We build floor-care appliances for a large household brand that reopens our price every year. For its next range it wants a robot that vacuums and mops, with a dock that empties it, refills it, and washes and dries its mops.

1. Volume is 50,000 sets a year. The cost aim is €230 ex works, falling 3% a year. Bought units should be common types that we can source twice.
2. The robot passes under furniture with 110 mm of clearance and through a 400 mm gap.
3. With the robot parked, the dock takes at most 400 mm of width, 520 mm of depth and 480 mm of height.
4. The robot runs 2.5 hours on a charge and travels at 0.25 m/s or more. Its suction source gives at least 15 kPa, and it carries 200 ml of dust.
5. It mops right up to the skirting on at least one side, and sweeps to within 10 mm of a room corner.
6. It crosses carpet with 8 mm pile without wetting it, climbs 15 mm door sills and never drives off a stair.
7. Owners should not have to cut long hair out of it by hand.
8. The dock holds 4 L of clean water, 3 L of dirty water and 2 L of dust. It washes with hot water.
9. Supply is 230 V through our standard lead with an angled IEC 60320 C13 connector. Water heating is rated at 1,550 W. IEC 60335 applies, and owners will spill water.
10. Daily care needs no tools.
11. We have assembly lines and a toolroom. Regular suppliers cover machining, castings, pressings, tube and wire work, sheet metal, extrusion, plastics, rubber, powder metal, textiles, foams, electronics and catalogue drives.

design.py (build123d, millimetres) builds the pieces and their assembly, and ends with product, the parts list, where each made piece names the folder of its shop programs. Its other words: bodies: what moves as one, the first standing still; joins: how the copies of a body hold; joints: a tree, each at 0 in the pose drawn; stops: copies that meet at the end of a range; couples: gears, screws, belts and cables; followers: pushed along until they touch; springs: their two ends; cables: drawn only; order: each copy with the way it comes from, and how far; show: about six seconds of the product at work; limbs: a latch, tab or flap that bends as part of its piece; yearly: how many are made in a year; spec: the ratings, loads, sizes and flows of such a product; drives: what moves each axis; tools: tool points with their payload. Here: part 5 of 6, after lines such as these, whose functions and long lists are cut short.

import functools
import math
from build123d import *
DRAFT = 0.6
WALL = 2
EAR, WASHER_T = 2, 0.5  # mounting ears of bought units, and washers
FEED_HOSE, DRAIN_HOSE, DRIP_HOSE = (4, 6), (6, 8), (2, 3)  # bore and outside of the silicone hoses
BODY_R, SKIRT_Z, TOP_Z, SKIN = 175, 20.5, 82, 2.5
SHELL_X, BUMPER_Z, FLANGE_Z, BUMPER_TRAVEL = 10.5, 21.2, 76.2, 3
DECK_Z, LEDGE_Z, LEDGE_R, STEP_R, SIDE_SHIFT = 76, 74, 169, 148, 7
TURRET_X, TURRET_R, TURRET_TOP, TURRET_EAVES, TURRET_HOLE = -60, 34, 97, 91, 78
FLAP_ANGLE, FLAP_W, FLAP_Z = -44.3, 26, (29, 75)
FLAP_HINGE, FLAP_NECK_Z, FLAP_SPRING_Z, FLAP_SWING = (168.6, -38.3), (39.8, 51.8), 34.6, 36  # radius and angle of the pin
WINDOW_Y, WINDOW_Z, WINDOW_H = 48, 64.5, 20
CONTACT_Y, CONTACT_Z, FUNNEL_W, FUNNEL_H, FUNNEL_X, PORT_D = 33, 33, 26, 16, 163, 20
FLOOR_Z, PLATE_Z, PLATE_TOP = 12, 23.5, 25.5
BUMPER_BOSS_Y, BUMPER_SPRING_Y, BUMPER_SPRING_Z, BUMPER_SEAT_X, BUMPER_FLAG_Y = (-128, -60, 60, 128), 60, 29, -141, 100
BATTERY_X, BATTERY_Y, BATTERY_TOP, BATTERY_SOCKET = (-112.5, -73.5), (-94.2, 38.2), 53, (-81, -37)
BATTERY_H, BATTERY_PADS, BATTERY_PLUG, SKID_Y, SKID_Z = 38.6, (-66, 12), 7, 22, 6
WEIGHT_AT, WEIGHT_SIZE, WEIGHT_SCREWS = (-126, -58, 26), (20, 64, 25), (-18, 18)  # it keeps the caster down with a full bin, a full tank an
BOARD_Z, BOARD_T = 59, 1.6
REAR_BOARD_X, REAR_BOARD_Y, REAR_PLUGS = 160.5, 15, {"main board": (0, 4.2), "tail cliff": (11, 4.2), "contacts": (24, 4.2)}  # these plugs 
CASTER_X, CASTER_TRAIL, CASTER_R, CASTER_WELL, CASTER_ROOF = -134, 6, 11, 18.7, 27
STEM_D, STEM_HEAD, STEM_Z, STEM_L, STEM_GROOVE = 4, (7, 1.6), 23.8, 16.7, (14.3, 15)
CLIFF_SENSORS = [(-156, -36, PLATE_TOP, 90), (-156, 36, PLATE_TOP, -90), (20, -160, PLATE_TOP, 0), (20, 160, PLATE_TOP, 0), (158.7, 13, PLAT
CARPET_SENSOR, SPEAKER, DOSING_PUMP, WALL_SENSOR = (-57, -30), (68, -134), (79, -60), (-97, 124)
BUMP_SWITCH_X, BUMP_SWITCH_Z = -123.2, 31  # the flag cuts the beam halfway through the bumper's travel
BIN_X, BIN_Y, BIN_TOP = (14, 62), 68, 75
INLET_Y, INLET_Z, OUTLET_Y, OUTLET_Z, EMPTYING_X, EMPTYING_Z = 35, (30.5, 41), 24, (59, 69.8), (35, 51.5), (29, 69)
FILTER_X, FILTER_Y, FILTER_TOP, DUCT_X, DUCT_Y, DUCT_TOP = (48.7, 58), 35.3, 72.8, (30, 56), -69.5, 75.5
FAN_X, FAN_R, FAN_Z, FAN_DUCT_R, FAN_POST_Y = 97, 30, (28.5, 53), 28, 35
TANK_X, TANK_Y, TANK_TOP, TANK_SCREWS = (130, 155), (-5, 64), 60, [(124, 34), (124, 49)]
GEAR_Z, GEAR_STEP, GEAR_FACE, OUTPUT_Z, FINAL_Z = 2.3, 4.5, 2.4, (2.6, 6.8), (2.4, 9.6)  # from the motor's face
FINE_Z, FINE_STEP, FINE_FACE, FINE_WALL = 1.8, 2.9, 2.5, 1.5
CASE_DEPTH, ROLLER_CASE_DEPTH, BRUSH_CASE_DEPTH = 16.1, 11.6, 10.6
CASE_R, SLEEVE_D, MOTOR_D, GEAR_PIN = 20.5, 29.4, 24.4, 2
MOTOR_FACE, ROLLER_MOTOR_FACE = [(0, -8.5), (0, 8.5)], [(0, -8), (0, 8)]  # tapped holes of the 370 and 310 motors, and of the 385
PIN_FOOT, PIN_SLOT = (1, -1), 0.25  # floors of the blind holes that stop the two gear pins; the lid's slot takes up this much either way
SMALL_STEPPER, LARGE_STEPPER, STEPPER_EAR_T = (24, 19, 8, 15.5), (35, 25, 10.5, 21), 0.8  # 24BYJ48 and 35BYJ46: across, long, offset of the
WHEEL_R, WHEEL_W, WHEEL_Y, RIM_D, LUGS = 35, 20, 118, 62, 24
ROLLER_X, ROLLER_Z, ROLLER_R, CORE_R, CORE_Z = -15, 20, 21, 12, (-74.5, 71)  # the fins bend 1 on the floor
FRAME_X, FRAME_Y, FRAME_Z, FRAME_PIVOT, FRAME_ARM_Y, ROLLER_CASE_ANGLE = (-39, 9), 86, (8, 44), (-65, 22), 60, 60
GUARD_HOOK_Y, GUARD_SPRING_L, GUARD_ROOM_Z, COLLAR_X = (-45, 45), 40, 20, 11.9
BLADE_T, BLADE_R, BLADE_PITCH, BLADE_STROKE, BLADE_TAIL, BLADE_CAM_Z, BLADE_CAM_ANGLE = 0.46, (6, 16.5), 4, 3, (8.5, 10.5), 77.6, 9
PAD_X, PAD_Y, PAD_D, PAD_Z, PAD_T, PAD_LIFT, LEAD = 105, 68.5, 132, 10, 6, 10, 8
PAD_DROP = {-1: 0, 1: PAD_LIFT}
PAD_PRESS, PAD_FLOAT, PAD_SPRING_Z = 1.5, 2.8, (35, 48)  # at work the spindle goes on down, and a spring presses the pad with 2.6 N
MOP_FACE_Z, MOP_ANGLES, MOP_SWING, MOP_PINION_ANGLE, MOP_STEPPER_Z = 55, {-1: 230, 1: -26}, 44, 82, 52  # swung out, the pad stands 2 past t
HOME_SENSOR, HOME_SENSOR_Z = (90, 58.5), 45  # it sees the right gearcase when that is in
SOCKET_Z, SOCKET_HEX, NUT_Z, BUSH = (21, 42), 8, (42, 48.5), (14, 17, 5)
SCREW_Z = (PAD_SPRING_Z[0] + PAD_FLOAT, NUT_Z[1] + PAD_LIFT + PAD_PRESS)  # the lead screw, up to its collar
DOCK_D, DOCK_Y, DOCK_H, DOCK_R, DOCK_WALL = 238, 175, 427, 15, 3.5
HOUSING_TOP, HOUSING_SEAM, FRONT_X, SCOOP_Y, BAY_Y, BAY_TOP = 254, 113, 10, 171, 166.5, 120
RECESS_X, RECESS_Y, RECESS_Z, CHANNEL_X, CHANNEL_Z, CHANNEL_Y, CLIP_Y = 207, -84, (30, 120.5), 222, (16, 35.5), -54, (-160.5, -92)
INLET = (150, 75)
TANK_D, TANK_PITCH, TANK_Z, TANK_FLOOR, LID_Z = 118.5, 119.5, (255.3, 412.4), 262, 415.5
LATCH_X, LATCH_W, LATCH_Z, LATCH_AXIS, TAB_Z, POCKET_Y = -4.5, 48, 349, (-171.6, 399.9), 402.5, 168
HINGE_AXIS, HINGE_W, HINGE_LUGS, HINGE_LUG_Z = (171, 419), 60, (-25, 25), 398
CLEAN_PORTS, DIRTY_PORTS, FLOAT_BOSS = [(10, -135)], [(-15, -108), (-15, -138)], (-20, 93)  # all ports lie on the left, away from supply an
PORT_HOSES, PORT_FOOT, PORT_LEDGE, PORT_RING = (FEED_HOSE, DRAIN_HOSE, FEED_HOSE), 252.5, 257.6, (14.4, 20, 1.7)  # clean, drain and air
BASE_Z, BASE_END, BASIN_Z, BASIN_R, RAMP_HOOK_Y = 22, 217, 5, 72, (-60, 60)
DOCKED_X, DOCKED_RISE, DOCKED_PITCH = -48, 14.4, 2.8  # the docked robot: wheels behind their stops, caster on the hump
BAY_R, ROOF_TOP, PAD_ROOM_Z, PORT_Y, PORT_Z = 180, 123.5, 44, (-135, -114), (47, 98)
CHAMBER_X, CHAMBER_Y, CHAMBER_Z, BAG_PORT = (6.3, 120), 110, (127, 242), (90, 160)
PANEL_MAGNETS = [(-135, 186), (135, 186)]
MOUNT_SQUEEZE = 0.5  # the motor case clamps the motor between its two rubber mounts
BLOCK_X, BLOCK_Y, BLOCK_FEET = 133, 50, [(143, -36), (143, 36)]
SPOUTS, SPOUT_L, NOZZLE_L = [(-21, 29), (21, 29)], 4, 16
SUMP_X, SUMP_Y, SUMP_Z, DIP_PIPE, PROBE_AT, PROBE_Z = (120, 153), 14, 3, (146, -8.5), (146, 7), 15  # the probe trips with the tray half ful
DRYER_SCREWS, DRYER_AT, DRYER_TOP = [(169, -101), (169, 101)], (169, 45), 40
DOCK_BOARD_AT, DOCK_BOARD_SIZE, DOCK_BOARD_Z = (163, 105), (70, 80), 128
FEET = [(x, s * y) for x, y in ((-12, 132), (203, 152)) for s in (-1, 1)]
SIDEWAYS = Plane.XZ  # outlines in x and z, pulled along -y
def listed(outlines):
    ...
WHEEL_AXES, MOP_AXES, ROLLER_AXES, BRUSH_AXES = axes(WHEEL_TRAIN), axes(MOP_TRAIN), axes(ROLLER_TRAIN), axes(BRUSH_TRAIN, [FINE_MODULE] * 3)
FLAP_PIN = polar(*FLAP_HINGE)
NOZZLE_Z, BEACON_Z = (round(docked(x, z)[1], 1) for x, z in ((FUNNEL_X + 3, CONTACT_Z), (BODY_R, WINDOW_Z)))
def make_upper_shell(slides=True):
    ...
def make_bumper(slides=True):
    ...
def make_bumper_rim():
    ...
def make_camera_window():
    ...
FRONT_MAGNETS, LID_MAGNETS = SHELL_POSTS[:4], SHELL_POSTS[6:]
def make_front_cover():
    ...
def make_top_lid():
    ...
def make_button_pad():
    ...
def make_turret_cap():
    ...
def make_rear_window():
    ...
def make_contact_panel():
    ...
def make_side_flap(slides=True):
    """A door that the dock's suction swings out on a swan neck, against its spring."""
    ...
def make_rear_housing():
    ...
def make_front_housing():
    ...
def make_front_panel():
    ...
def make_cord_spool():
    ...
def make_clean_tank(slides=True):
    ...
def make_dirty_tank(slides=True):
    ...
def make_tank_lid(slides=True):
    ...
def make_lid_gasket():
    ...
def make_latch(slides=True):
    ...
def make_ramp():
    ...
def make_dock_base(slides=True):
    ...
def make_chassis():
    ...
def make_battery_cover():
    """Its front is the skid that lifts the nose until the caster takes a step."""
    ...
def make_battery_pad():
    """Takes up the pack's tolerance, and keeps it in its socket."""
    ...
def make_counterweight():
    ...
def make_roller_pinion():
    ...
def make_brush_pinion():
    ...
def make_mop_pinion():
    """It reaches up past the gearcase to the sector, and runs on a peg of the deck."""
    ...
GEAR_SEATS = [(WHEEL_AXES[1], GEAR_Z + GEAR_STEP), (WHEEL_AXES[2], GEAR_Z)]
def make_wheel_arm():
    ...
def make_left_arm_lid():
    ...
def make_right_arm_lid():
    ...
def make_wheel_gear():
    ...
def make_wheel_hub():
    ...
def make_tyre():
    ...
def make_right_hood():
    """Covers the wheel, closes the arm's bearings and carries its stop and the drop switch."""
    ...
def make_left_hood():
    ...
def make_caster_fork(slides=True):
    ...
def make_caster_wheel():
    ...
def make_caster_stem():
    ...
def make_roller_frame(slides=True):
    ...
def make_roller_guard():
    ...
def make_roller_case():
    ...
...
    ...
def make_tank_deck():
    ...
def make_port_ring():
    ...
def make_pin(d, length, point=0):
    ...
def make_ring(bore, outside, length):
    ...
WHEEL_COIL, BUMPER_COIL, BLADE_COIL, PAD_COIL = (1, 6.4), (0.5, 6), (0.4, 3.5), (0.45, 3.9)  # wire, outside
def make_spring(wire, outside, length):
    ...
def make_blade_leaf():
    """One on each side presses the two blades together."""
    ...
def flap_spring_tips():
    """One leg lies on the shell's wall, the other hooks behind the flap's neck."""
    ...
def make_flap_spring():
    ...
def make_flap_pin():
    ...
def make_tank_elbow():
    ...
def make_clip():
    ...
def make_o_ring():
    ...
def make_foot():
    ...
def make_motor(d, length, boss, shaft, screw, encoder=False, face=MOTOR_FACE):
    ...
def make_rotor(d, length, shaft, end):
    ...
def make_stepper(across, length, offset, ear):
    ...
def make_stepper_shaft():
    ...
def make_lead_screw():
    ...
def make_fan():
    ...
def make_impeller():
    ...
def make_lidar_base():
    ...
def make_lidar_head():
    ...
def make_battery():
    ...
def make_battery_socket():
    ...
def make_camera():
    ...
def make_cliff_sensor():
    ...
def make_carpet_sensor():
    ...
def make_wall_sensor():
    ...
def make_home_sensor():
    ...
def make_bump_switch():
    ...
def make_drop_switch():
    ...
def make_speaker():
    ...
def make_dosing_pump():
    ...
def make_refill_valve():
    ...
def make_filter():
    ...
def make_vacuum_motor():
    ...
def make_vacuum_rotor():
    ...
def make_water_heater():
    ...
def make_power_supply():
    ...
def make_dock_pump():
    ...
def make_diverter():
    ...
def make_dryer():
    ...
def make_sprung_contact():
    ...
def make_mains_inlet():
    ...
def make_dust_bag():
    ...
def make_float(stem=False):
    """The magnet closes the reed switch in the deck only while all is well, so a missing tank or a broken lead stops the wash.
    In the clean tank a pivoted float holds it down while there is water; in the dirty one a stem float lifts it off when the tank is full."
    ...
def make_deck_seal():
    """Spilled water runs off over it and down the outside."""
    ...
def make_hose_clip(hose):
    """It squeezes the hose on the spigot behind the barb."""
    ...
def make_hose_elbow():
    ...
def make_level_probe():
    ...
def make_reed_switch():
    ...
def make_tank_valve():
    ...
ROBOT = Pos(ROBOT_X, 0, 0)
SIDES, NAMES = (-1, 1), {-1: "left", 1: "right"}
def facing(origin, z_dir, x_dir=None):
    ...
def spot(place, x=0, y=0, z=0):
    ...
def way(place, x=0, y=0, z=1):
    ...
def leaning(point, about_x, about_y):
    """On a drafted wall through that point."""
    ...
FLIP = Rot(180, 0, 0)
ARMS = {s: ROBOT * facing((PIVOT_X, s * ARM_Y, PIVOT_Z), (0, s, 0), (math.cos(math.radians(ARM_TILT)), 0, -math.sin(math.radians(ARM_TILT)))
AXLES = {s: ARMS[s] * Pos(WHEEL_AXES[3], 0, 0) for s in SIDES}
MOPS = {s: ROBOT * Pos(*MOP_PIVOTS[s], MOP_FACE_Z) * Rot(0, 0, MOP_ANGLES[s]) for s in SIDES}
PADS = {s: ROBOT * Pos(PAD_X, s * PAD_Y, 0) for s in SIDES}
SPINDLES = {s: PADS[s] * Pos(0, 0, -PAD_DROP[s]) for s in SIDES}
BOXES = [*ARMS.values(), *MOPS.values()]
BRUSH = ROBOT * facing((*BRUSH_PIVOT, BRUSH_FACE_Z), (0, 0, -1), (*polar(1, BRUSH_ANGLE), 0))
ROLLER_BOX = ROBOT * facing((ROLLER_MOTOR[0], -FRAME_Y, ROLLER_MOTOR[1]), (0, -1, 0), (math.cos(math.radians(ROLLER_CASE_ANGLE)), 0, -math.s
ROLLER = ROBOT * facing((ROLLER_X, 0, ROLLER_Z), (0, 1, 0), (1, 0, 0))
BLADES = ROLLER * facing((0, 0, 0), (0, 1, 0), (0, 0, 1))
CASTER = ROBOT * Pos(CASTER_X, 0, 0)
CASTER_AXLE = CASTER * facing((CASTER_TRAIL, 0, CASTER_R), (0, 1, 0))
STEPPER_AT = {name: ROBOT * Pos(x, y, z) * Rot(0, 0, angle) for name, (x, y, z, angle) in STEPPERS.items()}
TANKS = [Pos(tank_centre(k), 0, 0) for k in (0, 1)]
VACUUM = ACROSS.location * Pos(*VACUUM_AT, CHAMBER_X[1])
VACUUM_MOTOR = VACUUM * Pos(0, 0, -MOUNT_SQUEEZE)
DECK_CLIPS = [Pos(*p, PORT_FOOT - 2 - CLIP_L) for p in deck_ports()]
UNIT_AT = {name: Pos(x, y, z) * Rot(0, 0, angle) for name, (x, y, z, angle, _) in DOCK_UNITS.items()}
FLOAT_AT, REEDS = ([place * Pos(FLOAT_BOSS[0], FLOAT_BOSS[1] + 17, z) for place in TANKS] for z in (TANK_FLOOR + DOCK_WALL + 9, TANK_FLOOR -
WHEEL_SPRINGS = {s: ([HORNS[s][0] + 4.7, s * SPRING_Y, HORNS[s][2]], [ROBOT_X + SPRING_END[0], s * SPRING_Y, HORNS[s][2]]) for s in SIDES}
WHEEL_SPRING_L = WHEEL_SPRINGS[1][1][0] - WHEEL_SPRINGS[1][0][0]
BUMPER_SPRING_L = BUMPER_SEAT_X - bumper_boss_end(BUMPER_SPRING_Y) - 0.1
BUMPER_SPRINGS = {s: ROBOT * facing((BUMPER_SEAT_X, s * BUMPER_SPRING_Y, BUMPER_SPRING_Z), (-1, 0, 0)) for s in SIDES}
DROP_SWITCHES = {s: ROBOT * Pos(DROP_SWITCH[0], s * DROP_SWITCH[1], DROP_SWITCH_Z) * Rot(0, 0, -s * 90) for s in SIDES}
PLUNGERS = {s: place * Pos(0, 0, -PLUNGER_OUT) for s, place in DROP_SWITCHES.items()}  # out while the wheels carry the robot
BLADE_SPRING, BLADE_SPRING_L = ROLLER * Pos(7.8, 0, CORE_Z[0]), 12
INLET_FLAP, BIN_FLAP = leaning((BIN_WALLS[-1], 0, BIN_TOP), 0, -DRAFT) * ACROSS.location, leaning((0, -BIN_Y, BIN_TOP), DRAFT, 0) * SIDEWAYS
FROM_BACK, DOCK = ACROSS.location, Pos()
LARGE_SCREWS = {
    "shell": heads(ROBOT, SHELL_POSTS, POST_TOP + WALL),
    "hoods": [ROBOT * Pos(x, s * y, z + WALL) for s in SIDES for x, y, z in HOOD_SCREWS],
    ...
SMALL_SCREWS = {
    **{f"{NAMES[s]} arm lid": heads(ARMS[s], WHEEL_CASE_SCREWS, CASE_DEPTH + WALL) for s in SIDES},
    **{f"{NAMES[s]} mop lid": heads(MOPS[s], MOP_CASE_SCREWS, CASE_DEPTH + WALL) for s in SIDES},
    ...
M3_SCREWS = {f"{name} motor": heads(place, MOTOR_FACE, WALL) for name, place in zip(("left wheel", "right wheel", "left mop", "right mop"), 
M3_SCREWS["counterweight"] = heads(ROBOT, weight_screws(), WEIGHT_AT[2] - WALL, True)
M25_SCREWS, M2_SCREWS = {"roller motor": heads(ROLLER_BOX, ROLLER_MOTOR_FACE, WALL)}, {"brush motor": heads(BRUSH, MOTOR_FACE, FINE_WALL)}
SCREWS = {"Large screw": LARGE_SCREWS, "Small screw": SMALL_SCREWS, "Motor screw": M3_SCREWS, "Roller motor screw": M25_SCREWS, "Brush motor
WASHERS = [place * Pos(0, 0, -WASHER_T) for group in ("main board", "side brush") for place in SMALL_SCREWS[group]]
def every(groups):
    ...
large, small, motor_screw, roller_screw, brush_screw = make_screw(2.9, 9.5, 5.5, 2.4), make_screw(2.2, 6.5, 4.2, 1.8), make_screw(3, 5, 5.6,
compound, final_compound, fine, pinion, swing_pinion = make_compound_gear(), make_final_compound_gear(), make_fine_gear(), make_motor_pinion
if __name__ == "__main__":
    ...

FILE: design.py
    arm, wheel_gear, hub, tyre, fin = make_wheel_arm(), make_wheel_gear(), make_wheel_hub(), make_tyre(), make_roller_fin()
    mop_case, mop_gear, socket, holder, mop_pad = make_mop_case(), make_mop_gear(), make_pad_socket(), make_pad_holder(), make_mop_pad()
    wheel_motor, mop_motor, rotor = make_motor(MOTOR_D, 30.8, 6.4, 2, 3, True), make_motor(MOTOR_D, 30.8, 6.4, 2, 3), make_rotor(MOTOR_D, 30.8, 2, 15.9)
    stepper, stepper_shaft, lead_screw, lead_nut, contact = make_stepper(*SMALL_STEPPER), make_stepper_shaft(), make_lead_screw(), make_ring(8, 10.25, NUT_Z[1] - NUT_Z[0]), make_charging_contact()
    gear_pin, short_pin, magnet, cliff, bump, drop = make_pin(2, 18, 0.3), make_pin(2, 12, 0.3), make_pin(6, 3), make_cliff_sensor(), make_bump_switch(), make_drop_switch()
    tank_lid, gasket, latch, pump, mount = make_tank_lid(), make_lid_gasket(), make_latch(), make_dock_pump(), make_motor_mount()
    assembly = Compound(children=[
        # Dock
        make_dock_base(),  # Dock base-1
        make_ramp(),  # Ramp-1
        make_wash_tray(),  # Wash tray-1
        make_front_housing(),  # Front housing-1
        make_rear_housing(),  # Rear housing-1
        make_front_panel(),  # Front panel-1
        make_cord_spool(),  # Cord spool-1
        make_bay_liner(),  # Bay liner-1
        Pos(DOCKED_X, 0, 0) * Rot(0, 0, FLAP_ANGLE) * leaning((BAY_R - 0.05, 0, BASE_Z), 0, -DRAFT) * FROM_BACK * Pos(0, 0, -8) * make_dock_seal(),  # Dock seal-1
        make_tank_deck(),  # Tank deck-1
        make_contact_block(),  # Contact block-1
        make_dryer_duct(),  # Dryer duct-1
        make_bag_chamber(),  # Bag chamber-1
        make_dust_elbow(),  # Dust elbow-1
        make_motor_case(),  # Motor case-1
        FROM_BACK * Pos(0, 0, DOCK_WALL) * make_panel_gasket(),  # Panel gasket-1
        SIDEWAYS.location * Pos(*BAG_PORT, CHAMBER_Y - 1) * make_port_seal(),  # Port seal-1
        VACUUM * Pos(0, 0, -DOCK_WALL - 4) * make_motor_filter(),  # Motor filter-1
        *[VACUUM * Pos(0, 0, z) * mount for z in (0, 94 - 2 * MOUNT_SQUEEZE)],  # Motor mount
        VACUUM_MOTOR * make_vacuum_motor(),  # Emptying motor-1
        VACUUM_MOTOR * make_vacuum_rotor(),  # Emptying motor rotor-1
        make_dust_bag(),  # Dust bag-1
        UNIT_AT["heater"] * make_water_heater(),  # Water heater-1
        UNIT_AT["heater"] * facing((0, 19, 45), (0, 1, 0)) * make_pin(6, 5),  # Thermistor-1
        UNIT_AT["supply"] * make_power_supply(),  # Power supply-1
        UNIT_AT["feed"] * pump,  # Feed pump-1
        UNIT_AT["air"] * pump,  # Air pump-1
        UNIT_AT["valve"] * make_diverter(),  # Diverter valve-1
        Pos(*DRYER_AT, DRYER_TOP) * make_dryer(),  # Dryer-1
        Pos(*DOCK_BOARD_AT, DOCK_BOARD_Z) * make_dock_board(),  # Dock board-1
        facing((BLOCK_X + 10 + BOARD_T, 0, BEACON_Z), (-1, 0, 0), (0, -1, 0)) * make_beacon_board(),  # Beacon board-1
        *[facing((BLOCK_X, s * CONTACT_Y, NOZZLE_Z), (-1, 0, 0)) * make_sprung_contact() for s in SIDES],  # Sprung contact
        FROM_BACK * Pos(*INLET, RECESS_X) * make_mains_inlet(),  # Mains inlet-1
        *[place * make_reed_switch() for place in REEDS],  # Reed switch
        *[Pos(*p, 3) * make_foot() for p in FEET],  # Foot
        *[Pos(*p, PORT_LEDGE + 1) * make_o_ring() for p in deck_ports()],  # Port O-ring
        *[Pos(*p, TANK_FLOOR) * make_port_ring() for p in deck_ports()],  # Port ring
        make_deck_seal(),  # Deck seal-1
        make_sump_cover(),  # Sump cover-1
        Pos(*PROBE_AT, BASE_Z + SKIN) * make_level_probe(),  # Level probe-1
        *[FROM_BACK * Pos(*p, BLOCK_X + 7) * make_hose_elbow() for p in SPOUTS],  # Hose elbow
        *[place * make_hose_clip(FEED_HOSE) for place in (DECK_CLIPS[0], DECK_CLIPS[2], FROM_BACK * Pos(0, NOZZLE_Z, BLOCK_X + DOCK_WALL + 2))],  # Feed clip
        *[place * make_hose_clip(DRAIN_HOSE) for place in (DECK_CLIPS[1], Pos(*DIP_PIPE, BASE_Z + SKIN + 2))],  # Drain clip
        # Tanks
        TANKS[0] * make_clean_tank(),  # Clean tank-1
        TANKS[1] * make_dirty_tank(),  # Dirty tank-1
        *[place * tank_lid for place in TANKS],  # Tank lid
        *[place * gasket for place in TANKS],  # Lid gasket
        *[place * latch for place in TANKS],  # Latch
        *[place * FROM_BACK * Pos(*HINGE_AXIS, -35) * make_pin(2, 70) for place in TANKS],  # Hinge pin

        *[place * FROM_BACK * Pos(*LATCH_AXIS, LATCH_X + s * 16.5 - 7) * make_pin(2, 14) for place in TANKS for s in SIDES],  # Latch pin
        TANKS[0] * Pos(*CLEAN_PORTS[0]) * make_tank_valve(),  # Tank valve-1
        FLOAT_AT[0] * make_float(),  # Clean float-1
        FLOAT_AT[1] * make_float(stem=True),  # Dirty float-1
        # Robot: body
        ROBOT * make_chassis(),  # Chassis-1
        ROBOT * make_upper_shell(),  # Upper shell-1
        ROBOT * make_front_cover(),  # Front cover-1
        ROBOT * make_top_lid(),  # Top lid-1
        ROBOT * make_button_pad(),  # Button pad-1
        ROBOT * Pos(TURRET_X, 0, 0) * make_turret_cap(),  # Turret cap-1
        ROBOT * make_rear_window(),  # Rear window-1
        ROBOT * make_contact_panel(),  # Contact panel-1
        ROBOT * Rot(0, 0, FLAP_ANGLE) * make_side_flap(),  # Side flap-1
        ROBOT * Pos(*FLAP_PIN, FLAP_SPRING_Z) * make_flap_pin(),  # Flap pin-1
        ROBOT * make_flap_spring(),  # Flap spring-1
        ROBOT * make_battery_cover(),  # Battery cover-1
        ROBOT * make_bumper(),  # Bumper-1
        ROBOT * make_bumper_rim(),  # Bumper rim-1
        ROBOT * make_camera_window(),  # Camera window-1
        *[place * make_spring(*BUMPER_COIL, BUMPER_SPRING_L) for place in BUMPER_SPRINGS.values()],  # Bumper spring
        # Robot: wheels
        *[place * arm for place in ARMS.values()],  # Wheel arm
        ARMS[-1] * make_left_arm_lid(),  # Left arm lid-1
        ARMS[1] * make_right_arm_lid(),  # Right arm lid-1
        ROBOT * make_left_hood(),  # Left hood-1
        ROBOT * make_right_hood(),  # Right hood-1
        *[place * wheel_motor for place in ARMS.values()],  # Wheel motor
        *[place * rotor for place in ARMS.values()],  # Wheel motor rotor
        *[place * Pos(0, 0, CASE_DEPTH - 4.7) * pinion for place in BOXES],  # Motor pinion
        *[place * Pos(WHEEL_AXES[1], 0, GEAR_Z + GEAR_STEP) * compound for place in BOXES],  # Compound gear
        *[place * Pos(WHEEL_AXES[2], 0, GEAR_Z) * final_compound for place in BOXES],  # Final compound gear
        *[place * Pos(x, 0, foot) * gear_pin for place in BOXES for (x, _), foot in zip(GEAR_SEATS, PIN_FOOT)],  # Gear pin
        *[place * gear_pin for place in AXLES.values()],  # Gear pin
        *[place * wheel_gear for place in AXLES.values()],  # Wheel gear
        *[place * Pos(0, 0, -5) * make_ring(10, 12.9, 5) for place in AXLES.values()],  # Wheel bearing inner ring
        *[place * Pos(0, 0, -5) * make_ring(13.2, 19, 5) for place in AXLES.values()],  # Wheel bearing outer ring
        *[place * hub for place in AXLES.values()],  # Wheel hub
        *[place * tyre for place in AXLES.values()],  # Tyre
        *[facing(ends[0], (1, 0, 0)) * make_spring(*WHEEL_COIL, WHEEL_SPRING_L) for ends in WHEEL_SPRINGS.values()],  # Wheel spring
        CASTER * make_caster_fork(),  # Caster fork-1
        CASTER * Pos(0, 0, STEM_Z) * make_caster_stem(),  # Caster stem-1
        CASTER * Pos(0, 0, CASTER_ROOF + 11.15) * make_clip(),  # Caster clip-1
        CASTER_AXLE * make_caster_wheel(),  # Caster wheel-1
        CASTER_AXLE * Pos(0, 0, -10) * make_pin(3, 20),  # Caster axle-1
        # Robot: roller
        ROBOT * make_roller_frame(),  # Roller frame-1
        ROBOT * make_roller_guard(),  # Roller guard-1
        ROBOT * FROM_BACK * Pos(0, 0, COLLAR_X) * make_inlet_seal(),  # Inlet seal-1
        *[ROBOT * facing((FRAME_PIVOT[0], s * (FRAME_ARM_Y - 2.2), FRAME_PIVOT[1]), (0, s, 0)) * make_pin(3, 12) for s in SIDES],  # Frame pin
        ROLLER_BOX * make_roller_case(),  # Roller gearcase-1
        ROLLER_BOX * make_roller_case_lid(),  # Roller gearcase lid-1
        ROLLER_BOX * make_motor(27.6, 38, 10, 2.3, 2.5, face=ROLLER_MOTOR_FACE),  # Roller motor-1
        ROLLER_BOX * make_rotor(27.6, 38, 2.3, ROLLER_CASE_DEPTH - 0.2),  # Roller motor rotor-1
        ROLLER_BOX * Pos(0, 0, ROLLER_CASE_DEPTH - 4.4) * make_roller_pinion(),  # Roller pinion-1
        ROLLER_BOX * Pos(ROLLER_AXES[1], 0, GEAR_Z) * compound,  # Compound gear-5
        ROLLER_BOX * Pos(ROLLER_AXES[1], 0, 0) * make_pin(2, 13.5, 0.3),  # Roller gear pin-1
        ROLLER_BOX * Pos(ROLLER_AXES[2], 0, 0) * make_roller_gear(),  # Roller gear-1
        ROLLER_BOX * Pos(ROLLER_AXES[2], 0, -5) * make_ring(12, 14.9, 5),  # Roller bearing inner ring-1
        ROLLER_BOX * Pos(ROLLER_AXES[2], 0, -5) * make_ring(15.2, 21, 5),  # Roller bearing outer ring-1
        ROLLER * make_roller_core(),  # Roller core-1
        *[ROLLER * Rot(0, 0, a) * fin for a in FIN_ANGLES],  # Roller fin
        ROLLER * make_drive_cap(),  # Drive cap-1
        ROLLER * make_idle_cap(),  # Idle cap-1
        ROLLER * Pos(0, 0, 65.5) * make_pin(3, 30),  # Roller pin-1
        BLADES * Pos(0, 0, -BLADE_T - 0.02) * make_fixed_blade(),  # Fixed blade-1
        BLADES * Pos(0, 0, 0.02) * make_sliding_blade(),  # Sliding blade-1
        BLADE_SPRING * make_spring(*BLADE_COIL, BLADE_SPRING_L),  # Blade spring-1
        *[BLADES * Pos(CORE_Z[1] - 0.2 - BLADE_LEAF_L / 2, 0, 0) * Rot(0, a, 0) * make_blade_leaf() for a in (0, 180)],  # Blade leaf
        ROLLER * make_blade_cam(),  # Blade cam-1
        ROLLER * make_bearing_block(),  # Bearing block-1
        ROLLER * Pos(0, 0, 81.4) * make_ring(6.05, 10, 8),  # One-way clutch-1
        ROLLER * Pos(0, 0, 92.5) * make_ring(3, 4.3, 3),  # Idle bearing inner ring-1
        ROLLER * Pos(0, 0, 92.5) * make_ring(4.5, 7, 3),  # Idle bearing outer ring-1
        STEPPER_AT["lift"] * make_lift_cam(),  # Lift cam-1
        *[STEPPER_AT[name] * stepper for name in ("lift", "brush")],  # Stepper
        *[STEPPER_AT[name] * stepper_shaft for name in ("lift", "brush")],  # Stepper shaft
        STEPPER_AT["brush"] * swing_pinion,  # Swing pinion-1
        STEPPER_AT["mop"] * make_stepper(*LARGE_STEPPER),  # Mop stepper-1
        STEPPER_AT["mop"] * stepper_shaft,  # Mop stepper shaft-1
        STEPPER_AT["mop"] * make_mop_pinion(),  # Mop pinion-1
        ROBOT * Pos(*HOME_SENSOR, HOME_SENSOR_Z) * Rot(0, 0, -90) * make_home_sensor(),  # Home sensor-1
        # Robot: side brush
        BRUSH * make_brush_arm(),  # Brush arm-1
        BRUSH * make_brush_arm_lid(),  # Brush arm lid-1
        BRUSH * Pos(0, 0, -BRUSH_SLEEVE) * FLIP * make_brush_sector(),  # Brush sector-1
        BRUSH * make_motor(MOTOR_D, 18.5, 6.4, 2, 2),  # Brush motor-1
        BRUSH * make_rotor(MOTOR_D, 18.5, 2, 4.4),  # Brush motor rotor-1
        BRUSH * Pos(0, 0, FINE_Z) * make_brush_pinion(),  # Brush pinion-1
        *[BRUSH * Pos(x, 0, z) * fine for x, z in FINE_SEATS],  # Fine gear
        *[BRUSH * Pos(x, 0, 0) * short_pin for x, _ in FINE_SEATS],  # Short gear pin
        BRUSH * Pos(BRUSH_AXES[3], 0, 0) * make_brush_gear(),  # Brush gear-1
        BRUSH * Pos(BRUSH_AXES[3], 0, 0) * make_side_brush(),  # Side brush-1
        *[BRUSH * Pos(BRUSH_AXES[3], 0, 0) * Rot(0, 0, a) * make_tuft() for a in TUFT_ANGLES],  # Bristle tuft
        # Robot: mops
        *[place * mop_case for place in MOPS.values()],  # Mop gearcase
        MOPS[-1] * make_left_mop_lid(),  # Left mop lid-1
        MOPS[1] * make_right_mop_lid(),  # Right mop lid-1
        *[place * mop_motor for place in MOPS.values()],  # Mop motor
        *[place * rotor for place in MOPS.values()],  # Mop motor rotor
        *[place * Pos(MOP_AXES[3], 0, 0) * mop_gear for place in MOPS.values()],  # Mop gear
        *[place * Pos(0, 0, z) * make_ring(*BUSH) for place in PADS.values() for z in (PLATE_Z + WALL, MOP_FACE_Z + WALL - BUSH[2])],  # Spindle bush
        *[place * Pos(0, 0, PLATE_Z) * make_ring(13.3, BUSH[1] + 1.2, WALL) for place in PADS.values()],  # Lip seal
        SPINDLES[-1] * lead_screw,  # Left lead screw-1
        SPINDLES[1] * lead_screw,  # Right lead screw-1
        PADS[-1] * Pos(0, 0, NUT_Z[0]) * lead_nut,  # Left lead nut-1
        PADS[1] * Pos(0, 0, NUT_Z[0]) * lead_nut,  # Right lead nut-1
        *[place * socket for place in SPINDLES.values()],  # Pad socket
        *[place * holder for place in SPINDLES.values()],  # Pad holder
        *[place * mop_pad for place in SPINDLES.values()],  # Mop pad
        *[place * Pos(0, 0, PAD_Z + PAD_T - 0.6) * make_ring(99, 113, 0.6) for place in SPINDLES.values()],  # Hook tape
        *[place * Pos(0, 0, PAD_SPRING_Z[0]) * make_spring(*PAD_COIL, PAD_SPRING_Z[1] - PAD_SPRING_Z[0]) for place in SPINDLES.values()],  # Pad spring
        # Robot: air and water
        ROBOT * make_dust_bin(),  # Dust bin-1
        ROBOT * make_bin_lid(),  # Bin lid-1
        ROBOT * BIN_FLAP * make_bin_flap(),  # Bin flap-1
        ROBOT * make_filter(),  # Filter-1
        ROBOT * INLET_FLAP * make_inlet_flap(),  # Inlet flap-1
        ROBOT * leaning((FILTER_X[1], 0, FILTER_TOP), 0, DRAFT) * FROM_BACK * make_filter_seal(),  # Filter seal-1
        ROBOT * leaning((0, DUCT_Y, PLATE_TOP), DRAFT, 0) * SIDEWAYS.location * Pos(0, 0, -3) * make_duct_seal(),  # Duct seal-1
        ROBOT * Pos(FAN_X, 0, 0) * make_fan(),  # Fan-1
        ROBOT * Pos(FAN_X, 0, 0) * make_impeller(),  # Fan impeller-1
        ROBOT * Pos(FAN_X, 0, PLATE_TOP) * make_fan_cushion(),  # Fan cushion-1
        ROBOT * make_fan_seal(),  # Fan seal-1
        ROBOT * make_fan_duct(),  # Fan duct-1
        ROBOT * FROM_BACK * Pos(0, 0, BIN_X[1] - 1.2) * make_outlet_seal(),  # Outlet seal-1
        ROBOT * make_emptying_duct(),  # Emptying duct-1
        ROBOT * make_water_tank(),  # Water tank-1
        ROBOT * make_water_tank_lid(),  # Water tank lid-1
        *[ROBOT * Pos(x, y, TANK_TOP + 1.6) * Rot(0, 0, angle) * make_tank_elbow() for x, y, angle in TANK_NIPPLES],  # Tank elbow
        ROBOT * Pos(*DOSING_PUMP, BUMP_SWITCH_Z) * make_dosing_pump(),  # Dosing pump-1
        ROBOT * make_refill_valve(),  # Refill valve-1
        # Robot: electrics
        ROBOT * Pos(sum(BATTERY_X) / 2, sum(BATTERY_Y) / 2, BATTERY_TOP - BATTERY_H) * make_battery(),  # Battery-1
        *[ROBOT * Pos(sum(BATTERY_X) / 2, y, FLOOR_Z) * make_battery_pad() for y in BATTERY_PADS],  # Battery pad
        ROBOT * Pos(*WEIGHT_AT) * make_counterweight(),  # Counterweight-1
        ROBOT * Pos(*BATTERY_SOCKET, BATTERY_TOP) * make_battery_socket(),  # Battery socket-1
        ROBOT * Pos(0, 0, BOARD_Z) * make_main_board(),  # Main board-1
        ROBOT * FROM_BACK * Pos(0, WINDOW_Z, REAR_BOARD_X) * make_receiver_board(),  # Receiver board-1
        *[ROBOT * FROM_BACK * Pos(s * CONTACT_Y, CONTACT_Z, FUNNEL_X - 0.5 - CONTACT_T) * contact for s in SIDES],  # Charging contact
        ROBOT * Pos(TURRET_X, 0, 0) * make_lidar_base(),  # Lidar base-1
        ROBOT * Pos(TURRET_X, 0, 0) * make_lidar_head(),  # Lidar head-1
        ROBOT * make_camera(),  # Camera-1
        *[ROBOT * Pos(x, y, z) * Rot(0, 0, angle) * cliff for x, y, z, angle in CLIFF_SENSORS],  # Cliff sensor
        ROBOT * Pos(*CARPET_SENSOR, FLOOR_Z + WALL) * Rot(0, 0, 90) * make_carpet_sensor(),  # Carpet sensor-1
        ROBOT * Pos(*WALL_SENSOR, BUMP_SWITCH_Z) * make_wall_sensor(),  # Wall sensor-1
        *[ROBOT * Pos(BUMP_SWITCH_X, s * BUMPER_FLAG_Y, BUMP_SWITCH_Z) * bump for s in SIDES],  # Bump switch
        *[place * drop for place in DROP_SWITCHES.values()],  # Drop switch
        *[place * make_pin(2.4, 7) for place in PLUNGERS.values()],  # Drop switch plunger
        ROBOT * Pos(*SPEAKER, BUMP_SWITCH_Z) * make_speaker(),  # Speaker-1
        # Magnets: covers, pad sockets, front panel
        *[ROBOT * Pos(*p, DECK_Z + 1.5) * magnet for p in FRONT_MAGNETS + LID_MAGNETS],  # Magnet
        *[place * Pos(0, 0, SOCKET_Z[0] + 10) * make_pin(7, 4) for place in SPINDLES.values()],  # Pad magnet
        *[FROM_BACK * Pos(*p, x) * make_pin(10, 3) for x in (FRONT_X - 3, FRONT_X) for p in PANEL_MAGNETS],  # Panel magnet
        # Screws
        *[place * large for place in every(LARGE_SCREWS)],  # Large screw
        *[place * small for place in every(SMALL_SCREWS)],  # Small screw
        *[place * motor_screw for place in every(M3_SCREWS)],  # Motor screw
        *[place * roller_screw for place in every(M25_SCREWS)],  # Roller motor screw
        *[place * brush_screw for place in every(M2_SCREWS)],  # Brush motor screw
        *[place * make_ring(2.7, 6, WASHER_T) for place in WASHERS],  # Washer
    ])


# ================================================================ The product
def copies(piece, *numbers):
    return [f"{piece}-{n}" for n in numbers or (1,)]


def one(*pieces):
    return [f"{piece}-1" for piece in pieces]


def screws(*groups):
    """The names of the screws in these groups."""
    return [f"{piece}-{every(table).index(table[group][0]) + k + 1}" for group in groups for piece, table in SCREWS.items() if group in table for k in range(len(table[group]))]


GREY, DARK, BLACK, WHITE = "#555457 plastic", "#3c3b3e plastic", "black plastic", "white plastic"
MADE = [  # material, finish, pieces
    ("ABS", GREY, ["Upper shell", "Front cover", "Top lid", "Bumper", "Contact panel", "Side flap", "Dock base", "Ramp", "Front panel", "Cord spool", "Clean tank", "Dirty tank", "Tank lid", "Sump cover"]),
    ("ABS V0", GREY, ["Front housing", "Rear housing", "Bay liner", "Tank deck", "Port ring"]),
    ("PC V0", BLACK, ["Bag chamber", "Motor case"]),
    ("ABS", BLACK, ["Chassis", "Battery cover", "Bumper rim", "Left hood", "Right hood", "Wheel hub", "Roller frame", "Roller guard", "Pad holder", "Fan duct", "Emptying duct", "Dust elbow"]),
    ("PC", GREY, ["Turret cap"]),
    ("PC", DARK, ["Rear window"]),
    ("PC", "clear", ["Camera window", "Dust bin", "Bin lid"]),
    ("PP", DARK, ["Wash tray", "Dryer duct", "Contact block"]),
    ("PP", WHITE, ["Water tank", "Water tank lid"]),
    ("PA6-GF30", BLACK, ["Wheel arm", "Left arm lid", "Right arm lid", "Roller gearcase", "Roller gearcase lid", "Brush arm", "Brush arm lid", "Mop gearcase", "Left mop lid", "Caster fork"]),
    ("PA6", BLACK, ["Right mop lid", "Brush sector", "Caster wheel", "Side brush"]),
    ("acetal (POM)", WHITE, ["Compound gear", "Final compound gear", "Fine gear", "Motor pinion", "Brush pinion", "Wheel gear", "Roller gear", "Brush gear", "Mop gear", "Swing pinion", "Mop pinion", "Lift cam", "Pad socket", "Drive cap", "Idle cap", "Bearing block"]),
    ("acetal (POM)", GREY, ["Latch"]),
    ("TPE", "black rubber", ["Tyre", "Roller fin", "Inlet seal"]),
    ("rubber EPDM", "black rubber", ["Bin flap", "Inlet flap", "Motor mount"]),
    ("silicone", "#4a494c plastic", ["Button pad"]),
    ("foam", "black foam", ["Battery pad", "Outlet seal", "Filter seal", "Duct seal", "Fan seal", "Fan cushion", "Panel gasket", "Port seal", "Dock seal", "Lid gasket", "Motor filter"]),  # closed cells, but open in the filter
    ("felt", "#606062 felt", ["Mop pad"]),  # microfibre with a loop back
    ("sintered steel", "steel", ["Roller pinion"]),
    ("tool steel O1", "steel", ["Blade cam"]),
    ("cold-heading steel C10C", "zinc steel", ["Caster stem"]),
    ("aluminium 6063-T6", "aluminium", ["Roller core"]),
    ("stainless steel 420", "stainless steel", ["Fixed blade", "Sliding blade"]),
    ("brass C260", "nickel", ["Charging contact"]),
    ("spring steel", "steel", ["Wheel spring", "Bumper spring", "Blade spring", "Pad spring"]),
    ("mild steel S235", "zinc steel", ["Counterweight"]),
    ("FR4", "green", ["Main board", "Receiver board", "Dock board", "Beacon board"]),
]
STANDARD = {
    "Large screw": "TAPPING 2.9x9.5", "Small screw": "TAPPING 2.2x6.5", "Motor screw": "ISO7045 M3x5", "Roller motor screw": "ISO7045 M2.5x5", "Brush motor screw": "ISO7045 M2x4", "Washer": "ISO7089 M2.5",
    "Roller pin": "ISO2338 3x30", "Caster clip": "DIN6799 3.2", "Magnet": "MAGNET 6x3", "Pad magnet": "MAGNET 7x4", "Panel magnet": "MAGNET 10x3", "Foot": "FOOT 10x3", "Port O-ring": "ORING 14x2",
}
UNITS = [  # name as sold, material, finish, grams of each of its pieces
    ("DC motor 370, 14.4 V 8 W, knurled shaft, with Hall encoder", "steel", "zinc steel", {"Wheel motor": 42, "Wheel motor rotor": 18}),
    ("DC motor 370, 14.4 V 10 W, knurled shaft", "steel", "zinc steel", {"Mop motor": 38, "Mop motor rotor": 18}),
    ("DC motor 385, 14.4 V 18 W, knurled shaft", "steel", "zinc steel", {"Roller motor": 55, "Roller motor rotor": 32}),
    ("DC motor 310, 14.4 V 2 W, knurled shaft", "steel", "zinc steel", {"Brush motor": 22, "Brush motor rotor": 8}),
    ("geared stepper motor 24BYJ48, 12 V 2 W, 64:1", "steel", "zinc steel", {"Stepper": 31, "Stepper shaft": 1.5}),
    ("geared stepper motor 35BYJ46, 12 V 4 W, 85:1, 0.13 N m, with a slip clutch of 0.2 N m", "steel", "zinc steel", {"Mop stepper": 85, "Mop stepper shaft": 1.5}),
    ("reflective optical switch 3.3 V", "plastic", BLACK, {"Home sensor": 1}),
    ("nylon bristle tuft with anchor wire, filaments 0.2", "PA6", BLACK, {"Bristle tuft": 0.2}),
    ("self-adhesive hook tape, ring 113 x 99", "fabric", BLACK, {"Hook tape": 1}),
    ("linear wave spring 3.2 x 133, 2.4 high when free, 5 N at 1.5", "stainless spring steel 301", "stainless steel", {"Blade leaf": 0.5}),
    ("torsion spring, wire 0.4, 8 coils, wound 90 degrees further than it sits", "stainless spring steel 301", "stainless steel", {"Flap spring": 0.1}),
    ("headed hinge pin 2 x 25, end knurled", "stainless steel", "stainless steel", {"Flap pin": 0.7}),
    ("push-in barbed elbow for 2 mm hose, with a barbed tail", "plastic", WHITE, {"Tank elbow": 0.2}),
    ("brushless blower motor 14.4 V 60 W, 17 kPa, with driver", "plastic", BLACK, {"Fan": 185, "Fan impeller": 15}),
    ("lidar with motor, 5 V 1.5 W, 360 degrees", "plastic", BLACK, {"Lidar base": 95, "Lidar head": 65}),
    ("vacuum motor 230 V 600 W with thermal cut-out", "steel", "zinc steel", {"Emptying motor": 950, "Emptying motor rotor": 330}),
    ("lead screw Tr8x8, right hand, with stop collar, hollow knurled shank and knurled nut", "brass", "brass", {"Left lead screw": 10, "Left lead nut": 2}),
    ("lead screw Tr8x8, left hand, with stop collar, hollow knurled shank and knurled nut", "brass", "brass", {"Right lead screw": 10, "Right lead nut": 2}),
    ("lithium-ion battery 14.4 V 5200 mAh, 4S2P 18650, with protection board, 15 A fuse, thermistor and plug", "plastic", "blue plastic", {"Battery": 400}),
    ("snap-in blade socket with lead-in, 3 poles, 15 A", "plastic", BLACK, {"Battery socket": 2}),
    ("USB camera module with lamps, 5 V 1 W", "plastic", BLACK, {"Camera": 16}),
    ("infrared cliff sensor 3.3 V", "plastic", BLACK, {"Cliff sensor": 2}),
    ("ultrasonic carpet sensor 5 V", "plastic", BLACK, {"Carpet sensor": 4}),
    ("infrared wall sensor 3.3 V", "plastic", BLACK, {"Wall sensor": 2}),
    ("slotted optical switch 3.3 V", "plastic", BLACK, {"Bump switch": 1}),
    ("microswitch 0.1 A", "plastic", BLACK, {"Drop switch": 1, "Drop switch plunger": 0.1}),
    ("speaker 8 ohm 1 W", "plastic", BLACK, {"Speaker": 10}),
    ("peristaltic pump 5 V 1 W", "plastic", WHITE, {"Dosing pump": 25}),
    ("silicone check valve with hose barb", "silicone", "black rubber", {"Refill valve": 1}),
    ("HEPA filter H11, pleated", "paper", WHITE, {"Filter": 12}),
    ("ball bearing S6800-2RS, 10 x 19 x 5", "stainless steel", "stainless steel", {"Wheel bearing inner ring": 1.8, "Wheel bearing outer ring": 3.6}),
    ("ball bearing S6801-2RS, 12 x 21 x 5", "stainless steel", "stainless steel", {"Roller bearing inner ring": 2.1, "Roller bearing outer ring": 4}),
    ("ball bearing S683-2RS, 3 x 7 x 3", "stainless steel", "stainless steel", {"Idle bearing inner ring": 0.15, "Idle bearing outer ring": 0.3}),
    ("sintered bronze bush 14 x 17 x 5", "bronze", "bronze", {"Spindle bush": 2.5}),
    ("lip seal 14 x 18 x 2, NBR", "rubber NBR", "black rubber", {"Lip seal": 0.2}),
    ("hardened gear axle 2 x 18, one end knurled", "steel", "steel", {"Gear pin": 0.45}),
    ("hardened gear axle 2 x 12, one end knurled", "steel", "steel", {"Short gear pin": 0.3}),
    ("hardened gear axle 2 x 13.5, one end knurled", "steel", "steel", {"Roller gear pin": 0.33}),
    ("hinge pin 2 x 70, ends knurled", "stainless steel", "stainless steel", {"Hinge pin": 1.7}),
    ("hinge pin 2 x 14, ends knurled", "stainless steel", "stainless steel", {"Latch pin": 0.35}),
    ("axle 3 x 20, ends knurled", "stainless steel", "stainless steel", {"Caster axle": 1.1}),
    ("pivot pin 3 x 12, one end knurled", "stainless steel", "stainless steel", {"Frame pin": 0.65}),
    ("one-way clutch HF0608-R, knurled cup", "steel", "steel", {"One-way clutch": 2.5}),
    ("flow heater 230 V 1550 W with thermostat, thermal fuse and earth tab, 4 mm barbs with clips, in a heat-resistant bracket", "stainless steel", "stainless steel", {"Water heater": 520}),
    ("enclosed power supply 230 V to 20 V 80 W, with a 10 A mains fuse, earth terminals, and relays for heater and motor", "aluminium", "aluminium", {"Power supply": 380}),
    ("diaphragm water pump 20 V 6 W, 4 mm barbs with clips", "plastic", WHITE, {"Feed pump": 110}),
    ("diaphragm air pump 20 V 8 W, 15 kPa of vacuum at most, 4 mm barbs with clips", "plastic", BLACK, {"Air pump": 110}),
    ("three-way solenoid valve 20 V 3 W, 4 mm barbs with clips", "plastic", BLACK, {"Diverter valve": 55}),
    ("blower 20 V 4 W with PTC heater 45 W, thermostat and thermal fuse", "plastic", BLACK, {"Dryer": 150}),
    ("sprung charging contact 8 mm, 3 A, 1.5 N, knurled body with flange", "brass", "nickel", {"Sprung contact": 5}),
    ("mains inlet IEC 60320 C14, 250 V 10 A, with insulating boot", "plastic", BLACK, {"Mains inlet": 10}),
    ("dust bag 2.5 L with collar", "felt", "white felt", {"Dust bag": 30}),
    ("reed switch 0.1 A, self-adhesive", "plastic", WHITE, {"Reed switch": 2}),
    ("pivoted float in a cage, whose magnet dips while it floats", "plastic", WHITE, {"Clean float": 10}),

    ("water level probe with two stainless pins, 3.3 V", "plastic", WHITE, {"Level probe": 2}),
    ("surface thermistor NTC 10k, insulated for 4 kV", "plastic", BLACK, {"Thermistor": 1}),
    ("self-adhesive closed-cell EPDM foam strip 3.5 x 2.2", "foam", "black foam", {"Deck seal": 2}),
    ("screw-in barbed elbow M5 for 4 mm hose, with seal and clip", "plastic", WHITE, {"Hose elbow": 1.2}),
    ("spring band clip for 4 x 6 hose", "stainless steel", "stainless steel", {"Feed clip": 0.5}),
    ("spring band clip for 6 x 8 hose", "stainless steel", "stainless steel", {"Drain clip": 0.7}),
    ("stem float with magnet in a guide tube, 100 mm", "plastic", WHITE, {"Dirty float": 18}),
    ("silicone tank valve with strainer, opened by the pump's suction of 8 kPa, twice the tank's head", "silicone", WHITE, {"Tank valve": 2}),
]


def folder(piece):
    return piece.lower().replace(" ", "_")


def tapped(d, pitch, face=MOTOR_FACE):
    return [{"male": False, "d": d, "pitch": pitch, "from": [*p, 0], "to": [*p, -3.6]} for p in face]


pieces = {piece: {"folder": folder(piece), "material": material, "finish": finish} for material, finish, names in MADE for piece in names}
pieces |= {piece: {"bought": name} for piece, name in STANDARD.items()}
pieces |= {piece: {"bought": name, "material": material, "finish": finish, "grams": grams} for name, material, finish, parts in UNITS for piece, grams in parts.items()}
for piece, threads in (("Wheel motor", tapped(3, 0.5)), ("Mop motor", tapped(3, 0.5)), ("Roller motor", tapped(2.5, 0.45, ROLLER_MOTOR_FACE)), ("Brush motor", tapped(2, 0.4))):
    pieces[piece]["threads"] = threads
for piece in ("Bristle tuft", "Blade leaf", "Flap spring"):
    pieces[piece]["flexible"] = True
pieces["Hose elbow"]["threads"] = [{"male": True, "d": 5, "pitch": -0.8, "from": [0, 0, 0], "to": [0, 0, -5]}]
for side in ("Left", "Right"):
    pieces[f"{side} lead screw"]["threads"] = [{"male": True, "d": 8, "pitch": LEAD, "from": [0, 0, SOCKET_Z[1]], "to": [0, 0, SCREW_Z[1]]}]
    pieces[f"{side} lead nut"]["threads"] = [{"male": False, "d": 8, "pitch": LEAD, "from": [0, 0, 0], "to": [0, 0, NUT_Z[1] - NUT_Z[0]]}]

UP, DOWN, BACK, FRONT, LEFT, RIGHT = [0, 0, 1], [0, 0, -1], [1, 0, 0], [-1, 0, 0], [0, -1, 0], [0, 1, 0]
bodies, joints, joins, couples, drives, stops, springs, followers = {"dock": one("Dock base")}, [], [], [], [], [], [], []


def link(name, on, parts, at, axis, kind="hinge", **words):
    """A body, and the joint of the same name on which it moves."""
    bodies[name] = parts
    joints.append({"name": name, "type": kind, "on": on, "moves": name, "at": at, "axis": axis, **words})


def join(how, first, *others):
    joins.extend([first, other, how] for other in others)


def gear_train(name, on, place, shafts, train, gears, rotor):
    """Idle shafts and rotor behind the driven joint name. gears: from the motor's pinion to the output."""
    names = [f"{name} rotor", *(f"{name} gear {k}" for k in range(1, len(train))), name]
    for k, (teeth, mate) in enumerate(train):
        link(names[k], on, [gears[k]] + [rotor] * (k == 0), spot(place, shafts[k], 0, 6), way(place))
        couples.append({"follows": names[k], "drive": names[k + 1], "ratio": -mate / teeth, "between": [gears[k], gears[k + 1]]})
    join("press", gears[0], rotor)


def drive(joint, motor, rotor, rated, peak, speed, **words):
    drives.append({"joint": joint, "by": [motor, rotor], "rated": rated, "peak": peak, "speed": speed, **words})


def pad_turn(side, lowered):
    """The turn of a spindle in its nut. The pads spin opposite ways, so the threads are opposite: working winds both down to their collars."""
    return 360 * (PAD_DROP[side] - (PAD_LIFT + PAD_PRESS) * lowered) / (-side * LEAD)


def put(parts, start=UP, travel=80, **words):
    return {"put": listed(parts), "from": start, "travel": travel, **words}


def first(part):
    return {"put": listed(part)}


def drive_in(group):
    place = next(table[group][0] for table in SCREWS.values() if group in table)
    return put(screws(group), way(place), 12)


def group(name, *steps):
    return {"group": name, "steps": list(steps)}


def gearbox_steps(place, case, motor, rotor, pinion, pins, gears, lid, motor_screws, lid_screws):
    into = way(place)
    return [put([motor, rotor], way(place, z=-1), 60), drive_in(motor_screws), put(pins, into, 25), *(put(g, into, 25) for g in gears), put(pinion, into, 20), put(lid, into, 25), drive_in(lid_screws)]


# ---------------------------------------------------------------- Dock
join("rests", "Ramp-1", "Dock base-1")
join("rests", "Wash tray-1", "Dock base-1")
join("glue", "Dock base-1", "Sump cover-1", *copies("Foot", 1, 2, 3, 4))
join("glue", "Sump cover-1", "Level probe-1")
join("glue", "Water heater-1", "Thermistor-1")
join("weld", "Tank deck-1", *copies("Port ring", 1, 2, 3))
join("press", "Contact block-1", *copies("Sprung contact", 1, 2))
join("press", "Rear housing-1", "Mains inlet-1")  # its own spring tabs snap behind the wall
join("glue", "Bag chamber-1", "Motor filter-1", "Motor mount-1", "Port seal-1")
join("glue", "Motor case-1", "Motor mount-2")
join("glue", "Bay liner-1", "Dock seal-1")
join("glue", "Tank deck-1", "Deck seal-1", *copies("Reed switch", 1, 2))
join("glue", "Front panel-1", "Panel gasket-1", *copies("Panel magnet", 1, 2))
join("glue", "Front housing-1", *copies("Panel magnet", 3, 4))
joins += [[f"Panel magnet-{k}", f"Panel magnet-{k + 2}", "magnet"] for k in (1, 2)]
link("emptying motor", "dock", one("Emptying motor rotor"), spot(VACUUM, z=60), BACK)
drive("emptying motor", "Emptying motor-1", "Emptying motor rotor-1", 0.11, 0.3, 180000)
order = [
    first("Dock base-1"), put(copies("Foot", 1, 2, 3, 4), DOWN, 10),
    group("sump cover", first("Sump cover-1"), put("Level probe-1", UP, 20), put("Drain clip-2", UP, 15)), put("@sump cover", UP, 30),
    group("contact block", first("Contact block-1"), put(copies("Sprung contact", 1, 2), FRONT, 30), put(copies("Hose elbow", 1, 2), BACK, 12), put("Feed clip-3", BACK, 15), put("Beacon board-1", BACK, 20), drive_in("beacon board")),
    put("@contact block"), drive_in("block"),
    put("Dryer duct-1"), drive_in("dryer duct"), put("Dryer-1"), drive_in("dryer"), put(one("Feed pump", "Air pump", "Diverter valve")), drive_in("feed"), drive_in("air"), drive_in("valve"),
    group("bag chamber", first("Bag chamber-1"), put("Motor filter-1", FRONT, 130), put("Port seal-1", LEFT, 10), put("Motor mount-1", BACK, 20), put(one("Emptying motor", "Emptying motor rotor"), BACK, 30),
          group("motor case", first("Motor case-1"), put("Motor mount-2", FRONT, 110)), put("@motor case", BACK, 110), drive_in("motor case")),
    group("tower", first("Bay liner-1"), put("Dock seal-1", FRONT, 100), put("@bag chamber", UP, 140), drive_in("chamber"), put("Dust elbow-1", UP, 130), drive_in("elbow"),
          put(one("Water heater", "Power supply", "Dock board"), UP, 130), put("Thermistor-1", RIGHT, 15), drive_in("heater"), drive_in("supply"), drive_in("dock board"), put("Front housing-1", FRONT, 180), drive_in("front housing"), put(copies("Panel magnet", 3, 4), FRONT, 15)),
    put("@tower", UP, 120), drive_in("liner"),
    group("rear housing", first("Rear housing-1"), put("Cord spool-1", BACK, 40), drive_in("spool"), put("Mains inlet-1", BACK, 60)), put("@rear housing", BACK, 140), drive_in("rear housing"),
    group("deck", first("Tank deck-1"), put(copies("Reed switch", 1, 2), DOWN, 30), put(copies("Port O-ring", 1, 2, 3), UP, 15), put(copies("Port ring", 1, 2, 3), UP, 15),
          put(["Feed clip-1", "Feed clip-2", "Drain clip-1"], DOWN, 15), {"put": ["Deck seal-1"], "in_place": "wound"}), put("@deck", UP, 30), drive_in("deck"), put("Dust bag-1", FRONT, 130),
    group("front panel", first("Front panel-1"), put("Panel gasket-1", BACK, 50), put(copies("Panel magnet", 1, 2), BACK, 50)), put("@front panel", FRONT, 50),
    put("Ramp-1", UP, 30), {"put": ["Wash tray-1"], "path": [[0, 0, BASE_Z - BASIN_Z + 0.3], [-250, 0, 0]]},  # the owner takes the tray out the same way
]
for k, (kind, place) in enumerate(zip(("clean", "dirty"), TANKS), 1):
    tank, lid, latch_copy, level = f"{kind.title()} tank-1", f"Tank lid-{k}", f"Latch-{k}", [f"{kind.title()} float-1", *screws(f"float {k - 1}")]
    pins = copies("Latch pin", 2 * k - 1, 2 * k)
    link(f"{kind} tank", "dock", [tank, *level] + ["Tank valve-1"] * (k == 1), spot(place, z=TANK_FLOOR), UP, "slide", range=[0, 60], loose=True)
    link(f"{kind} lid", f"{kind} tank", [lid, f"Lid gasket-{k}", f"Hinge pin-{k}"], spot(place, 0, *HINGE_AXIS), FRONT, range=[0, 106], after={f"{kind} latch": 45}, holds_by="hand")
    link(f"{kind} latch", f"{kind} lid", [latch_copy, *pins], spot(place, LATCH_X, *LATCH_AXIS), FRONT, range=[0, 68], holds_by="hand")
    join("glue", lid, f"Lid gasket-{k}")
    join("press", lid, f"Hinge pin-{k}")
    join("press", latch_copy, *pins)
    order += [group(f"{kind} lid", first(lid), put(f"Lid gasket-{k}", DOWN, 40), put(latch_copy, LEFT, 20), put(pins[0], FRONT, 20), put(pins[1], BACK, 20)),
              group(f"{kind} tank", first(tank), *[put("Tank valve-1", UP, 160)] * (k == 1), put(level[0], UP, 160), drive_in(f"float {k - 1}"),
                    {"put": [f"@{kind} lid"], "path": [[0, -4, 0], [0, 0, 60]]}, put(f"Hinge pin-{k}", FRONT, 100)),
              put(f"@{kind} tank", UP, 30)]
join("press", "Clean tank-1", "Tank valve-1")

# ---------------------------------------------------------------- Robot
# It stands free, steers by its two wheels and reverses up the ramp into the dock
link("robot", "dock", one(
    "Chassis", "Upper shell", "Front cover", "Top lid", "Button pad", "Turret cap", "Rear window", "Contact panel", "Flap pin", "Flap spring", "Battery cover", "Left hood", "Right hood", "Dust bin", "Bin lid", "Bin flap", "Filter", "Fan",
    "Fan cushion", "Fan seal", "Fan duct", "Outlet seal", "Emptying duct", "Water tank", "Water tank lid", "Dosing pump", "Refill valve", "Battery", "Main board", "Receiver board", "Lidar base", "Camera", "Carpet sensor",
    "Wall sensor", "Speaker", "Battery socket", "Filter seal", "Duct seal", "Inlet flap", "Mop stepper", "Home sensor", "Counterweight")
    + copies("Tank elbow", 1, 2, 3) + copies("Washer", 1, 2, 3, 4) + copies("Stepper", 1, 2) + copies("Cliff sensor", 1, 2, 3, 4, 5) + copies("Magnet", *range(1, 9))
    + [c for piece in ("Charging contact", "Bump switch", "Drop switch", "Wheel spring", "Bumper spring", "Battery pad") for c in copies(piece, 1, 2)]
    + screws("shell", "hoods", "frame pivots", "lift stepper", "brush stepper", "mop stepper", "left mop", "fan duct", "emptying duct", "water tank", "lidar", "battery cover", "main board", "camera", "units",
             "floor sensors", "drop switches", "turret", "contacts", "receiver board", "home sensor", "counterweight"), spot(ROBOT, z=WHEEL_R), FRONT, "slide", range=[0, 400], loose=True)
join("glue", "Upper shell-1", "Rear window-1", "Contact panel-1")
join("press", "Upper shell-1", "Flap pin-1")
link("side flap", "robot", one("Side flap"), spot(ROBOT, *FLAP_PIN, sum(FLAP_NECK_Z) / 2), UP, range=[0, FLAP_SWING])
stops.append({"joint": "side flap", "at": 0, "between": ["Side flap-1", "Upper shell-1"]})
springs.append({"copy": "Flap spring-1", "from": ["robot", spot(ROBOT, *flap_spring_tips()[0])], "to": ["side flap", spot(ROBOT, *flap_spring_tips()[1])]})
join("press", "Contact panel-1", "Refill valve-1")
join("press", "Chassis-1", "Battery socket-1")  # its own spring tabs snap under the roof
join("glue", "Front cover-1", *copies("Magnet", 1, 2, 3, 4))
join("glue", "Top lid-1", *copies("Magnet", 5, 6, 7, 8))
joins += [[f"Magnet-{k}", screw, "magnet"] for k, screw in enumerate(screws("shell")[:4] + screws("shell")[6:], 1)]
join("snap", "Bin lid-1", "Dust bin-1")
join("glue", "Dust bin-1", "Bin flap-1", "Inlet flap-1")  # each along one edge only: the dock's suction bends the first open, the fan's the second
limbs = [{"name": "bin flap", "of": "Bin flap-1", "box": [[EMPTYING_X[0] + 1, EMPTYING_Z[0] - 1.5, 0], [EMPTYING_X[1] + 1.5, EMPTYING_Z[1] + 1.5, 1.2]], "at": spot(ROBOT * BIN_FLAP, EMPTYING_X[0] + 1, 50, 1.2), "axis": way(BIN_FLAP, y=-1, z=0), "range": [0, 60]},
         {"name": "inlet flap", "of": "Inlet flap-1", "box": [[-INLET_Y - 2, INLET_Z[0] - 2, 0], [INLET_Y + 2, INLET_Z[1] + 3, 0.5]], "at": spot(ROBOT * INLET_FLAP, 0, INLET_Z[1] + 3, 0.5), "axis": way(INLET_FLAP, x=-1, z=0), "range": [0, 75]}]
join("glue", "Filter-1", "Filter seal-1")
join("glue", "Emptying duct-1", "Duct seal-1")
join("glue", "Fan-1", "Fan cushion-1", "Fan seal-1")
join("glue", "Fan duct-1", "Outlet seal-1")
join("weld", "Water tank-1", "Water tank lid-1")
join("press", "Water tank lid-1", *copies("Tank elbow", 1, 2, 3))
join("glue", "Battery cover-1", *copies("Battery pad", 1, 2))
link("lidar", "robot", one("Lidar head"), spot(ROBOT, TURRET_X, 0, 70), UP)
drive("lidar", "Lidar base-1", "Lidar head-1", 0.003, 0.008, 2160)
link("fan", "robot", one("Fan impeller"), spot(ROBOT, FAN_X, 0, 35), UP)
drive("fan", "Fan-1", "Fan impeller-1", 0.015, 0.03, 180000)
link("bumper", "robot", one("Bumper", "Bumper rim", "Camera window") + screws("bumper rim"), spot(ROBOT, -150, 0, DECK_Z), BACK, "slide", range=[0, BUMPER_TRAVEL])
join("glue", "Bumper-1", "Camera window-1")
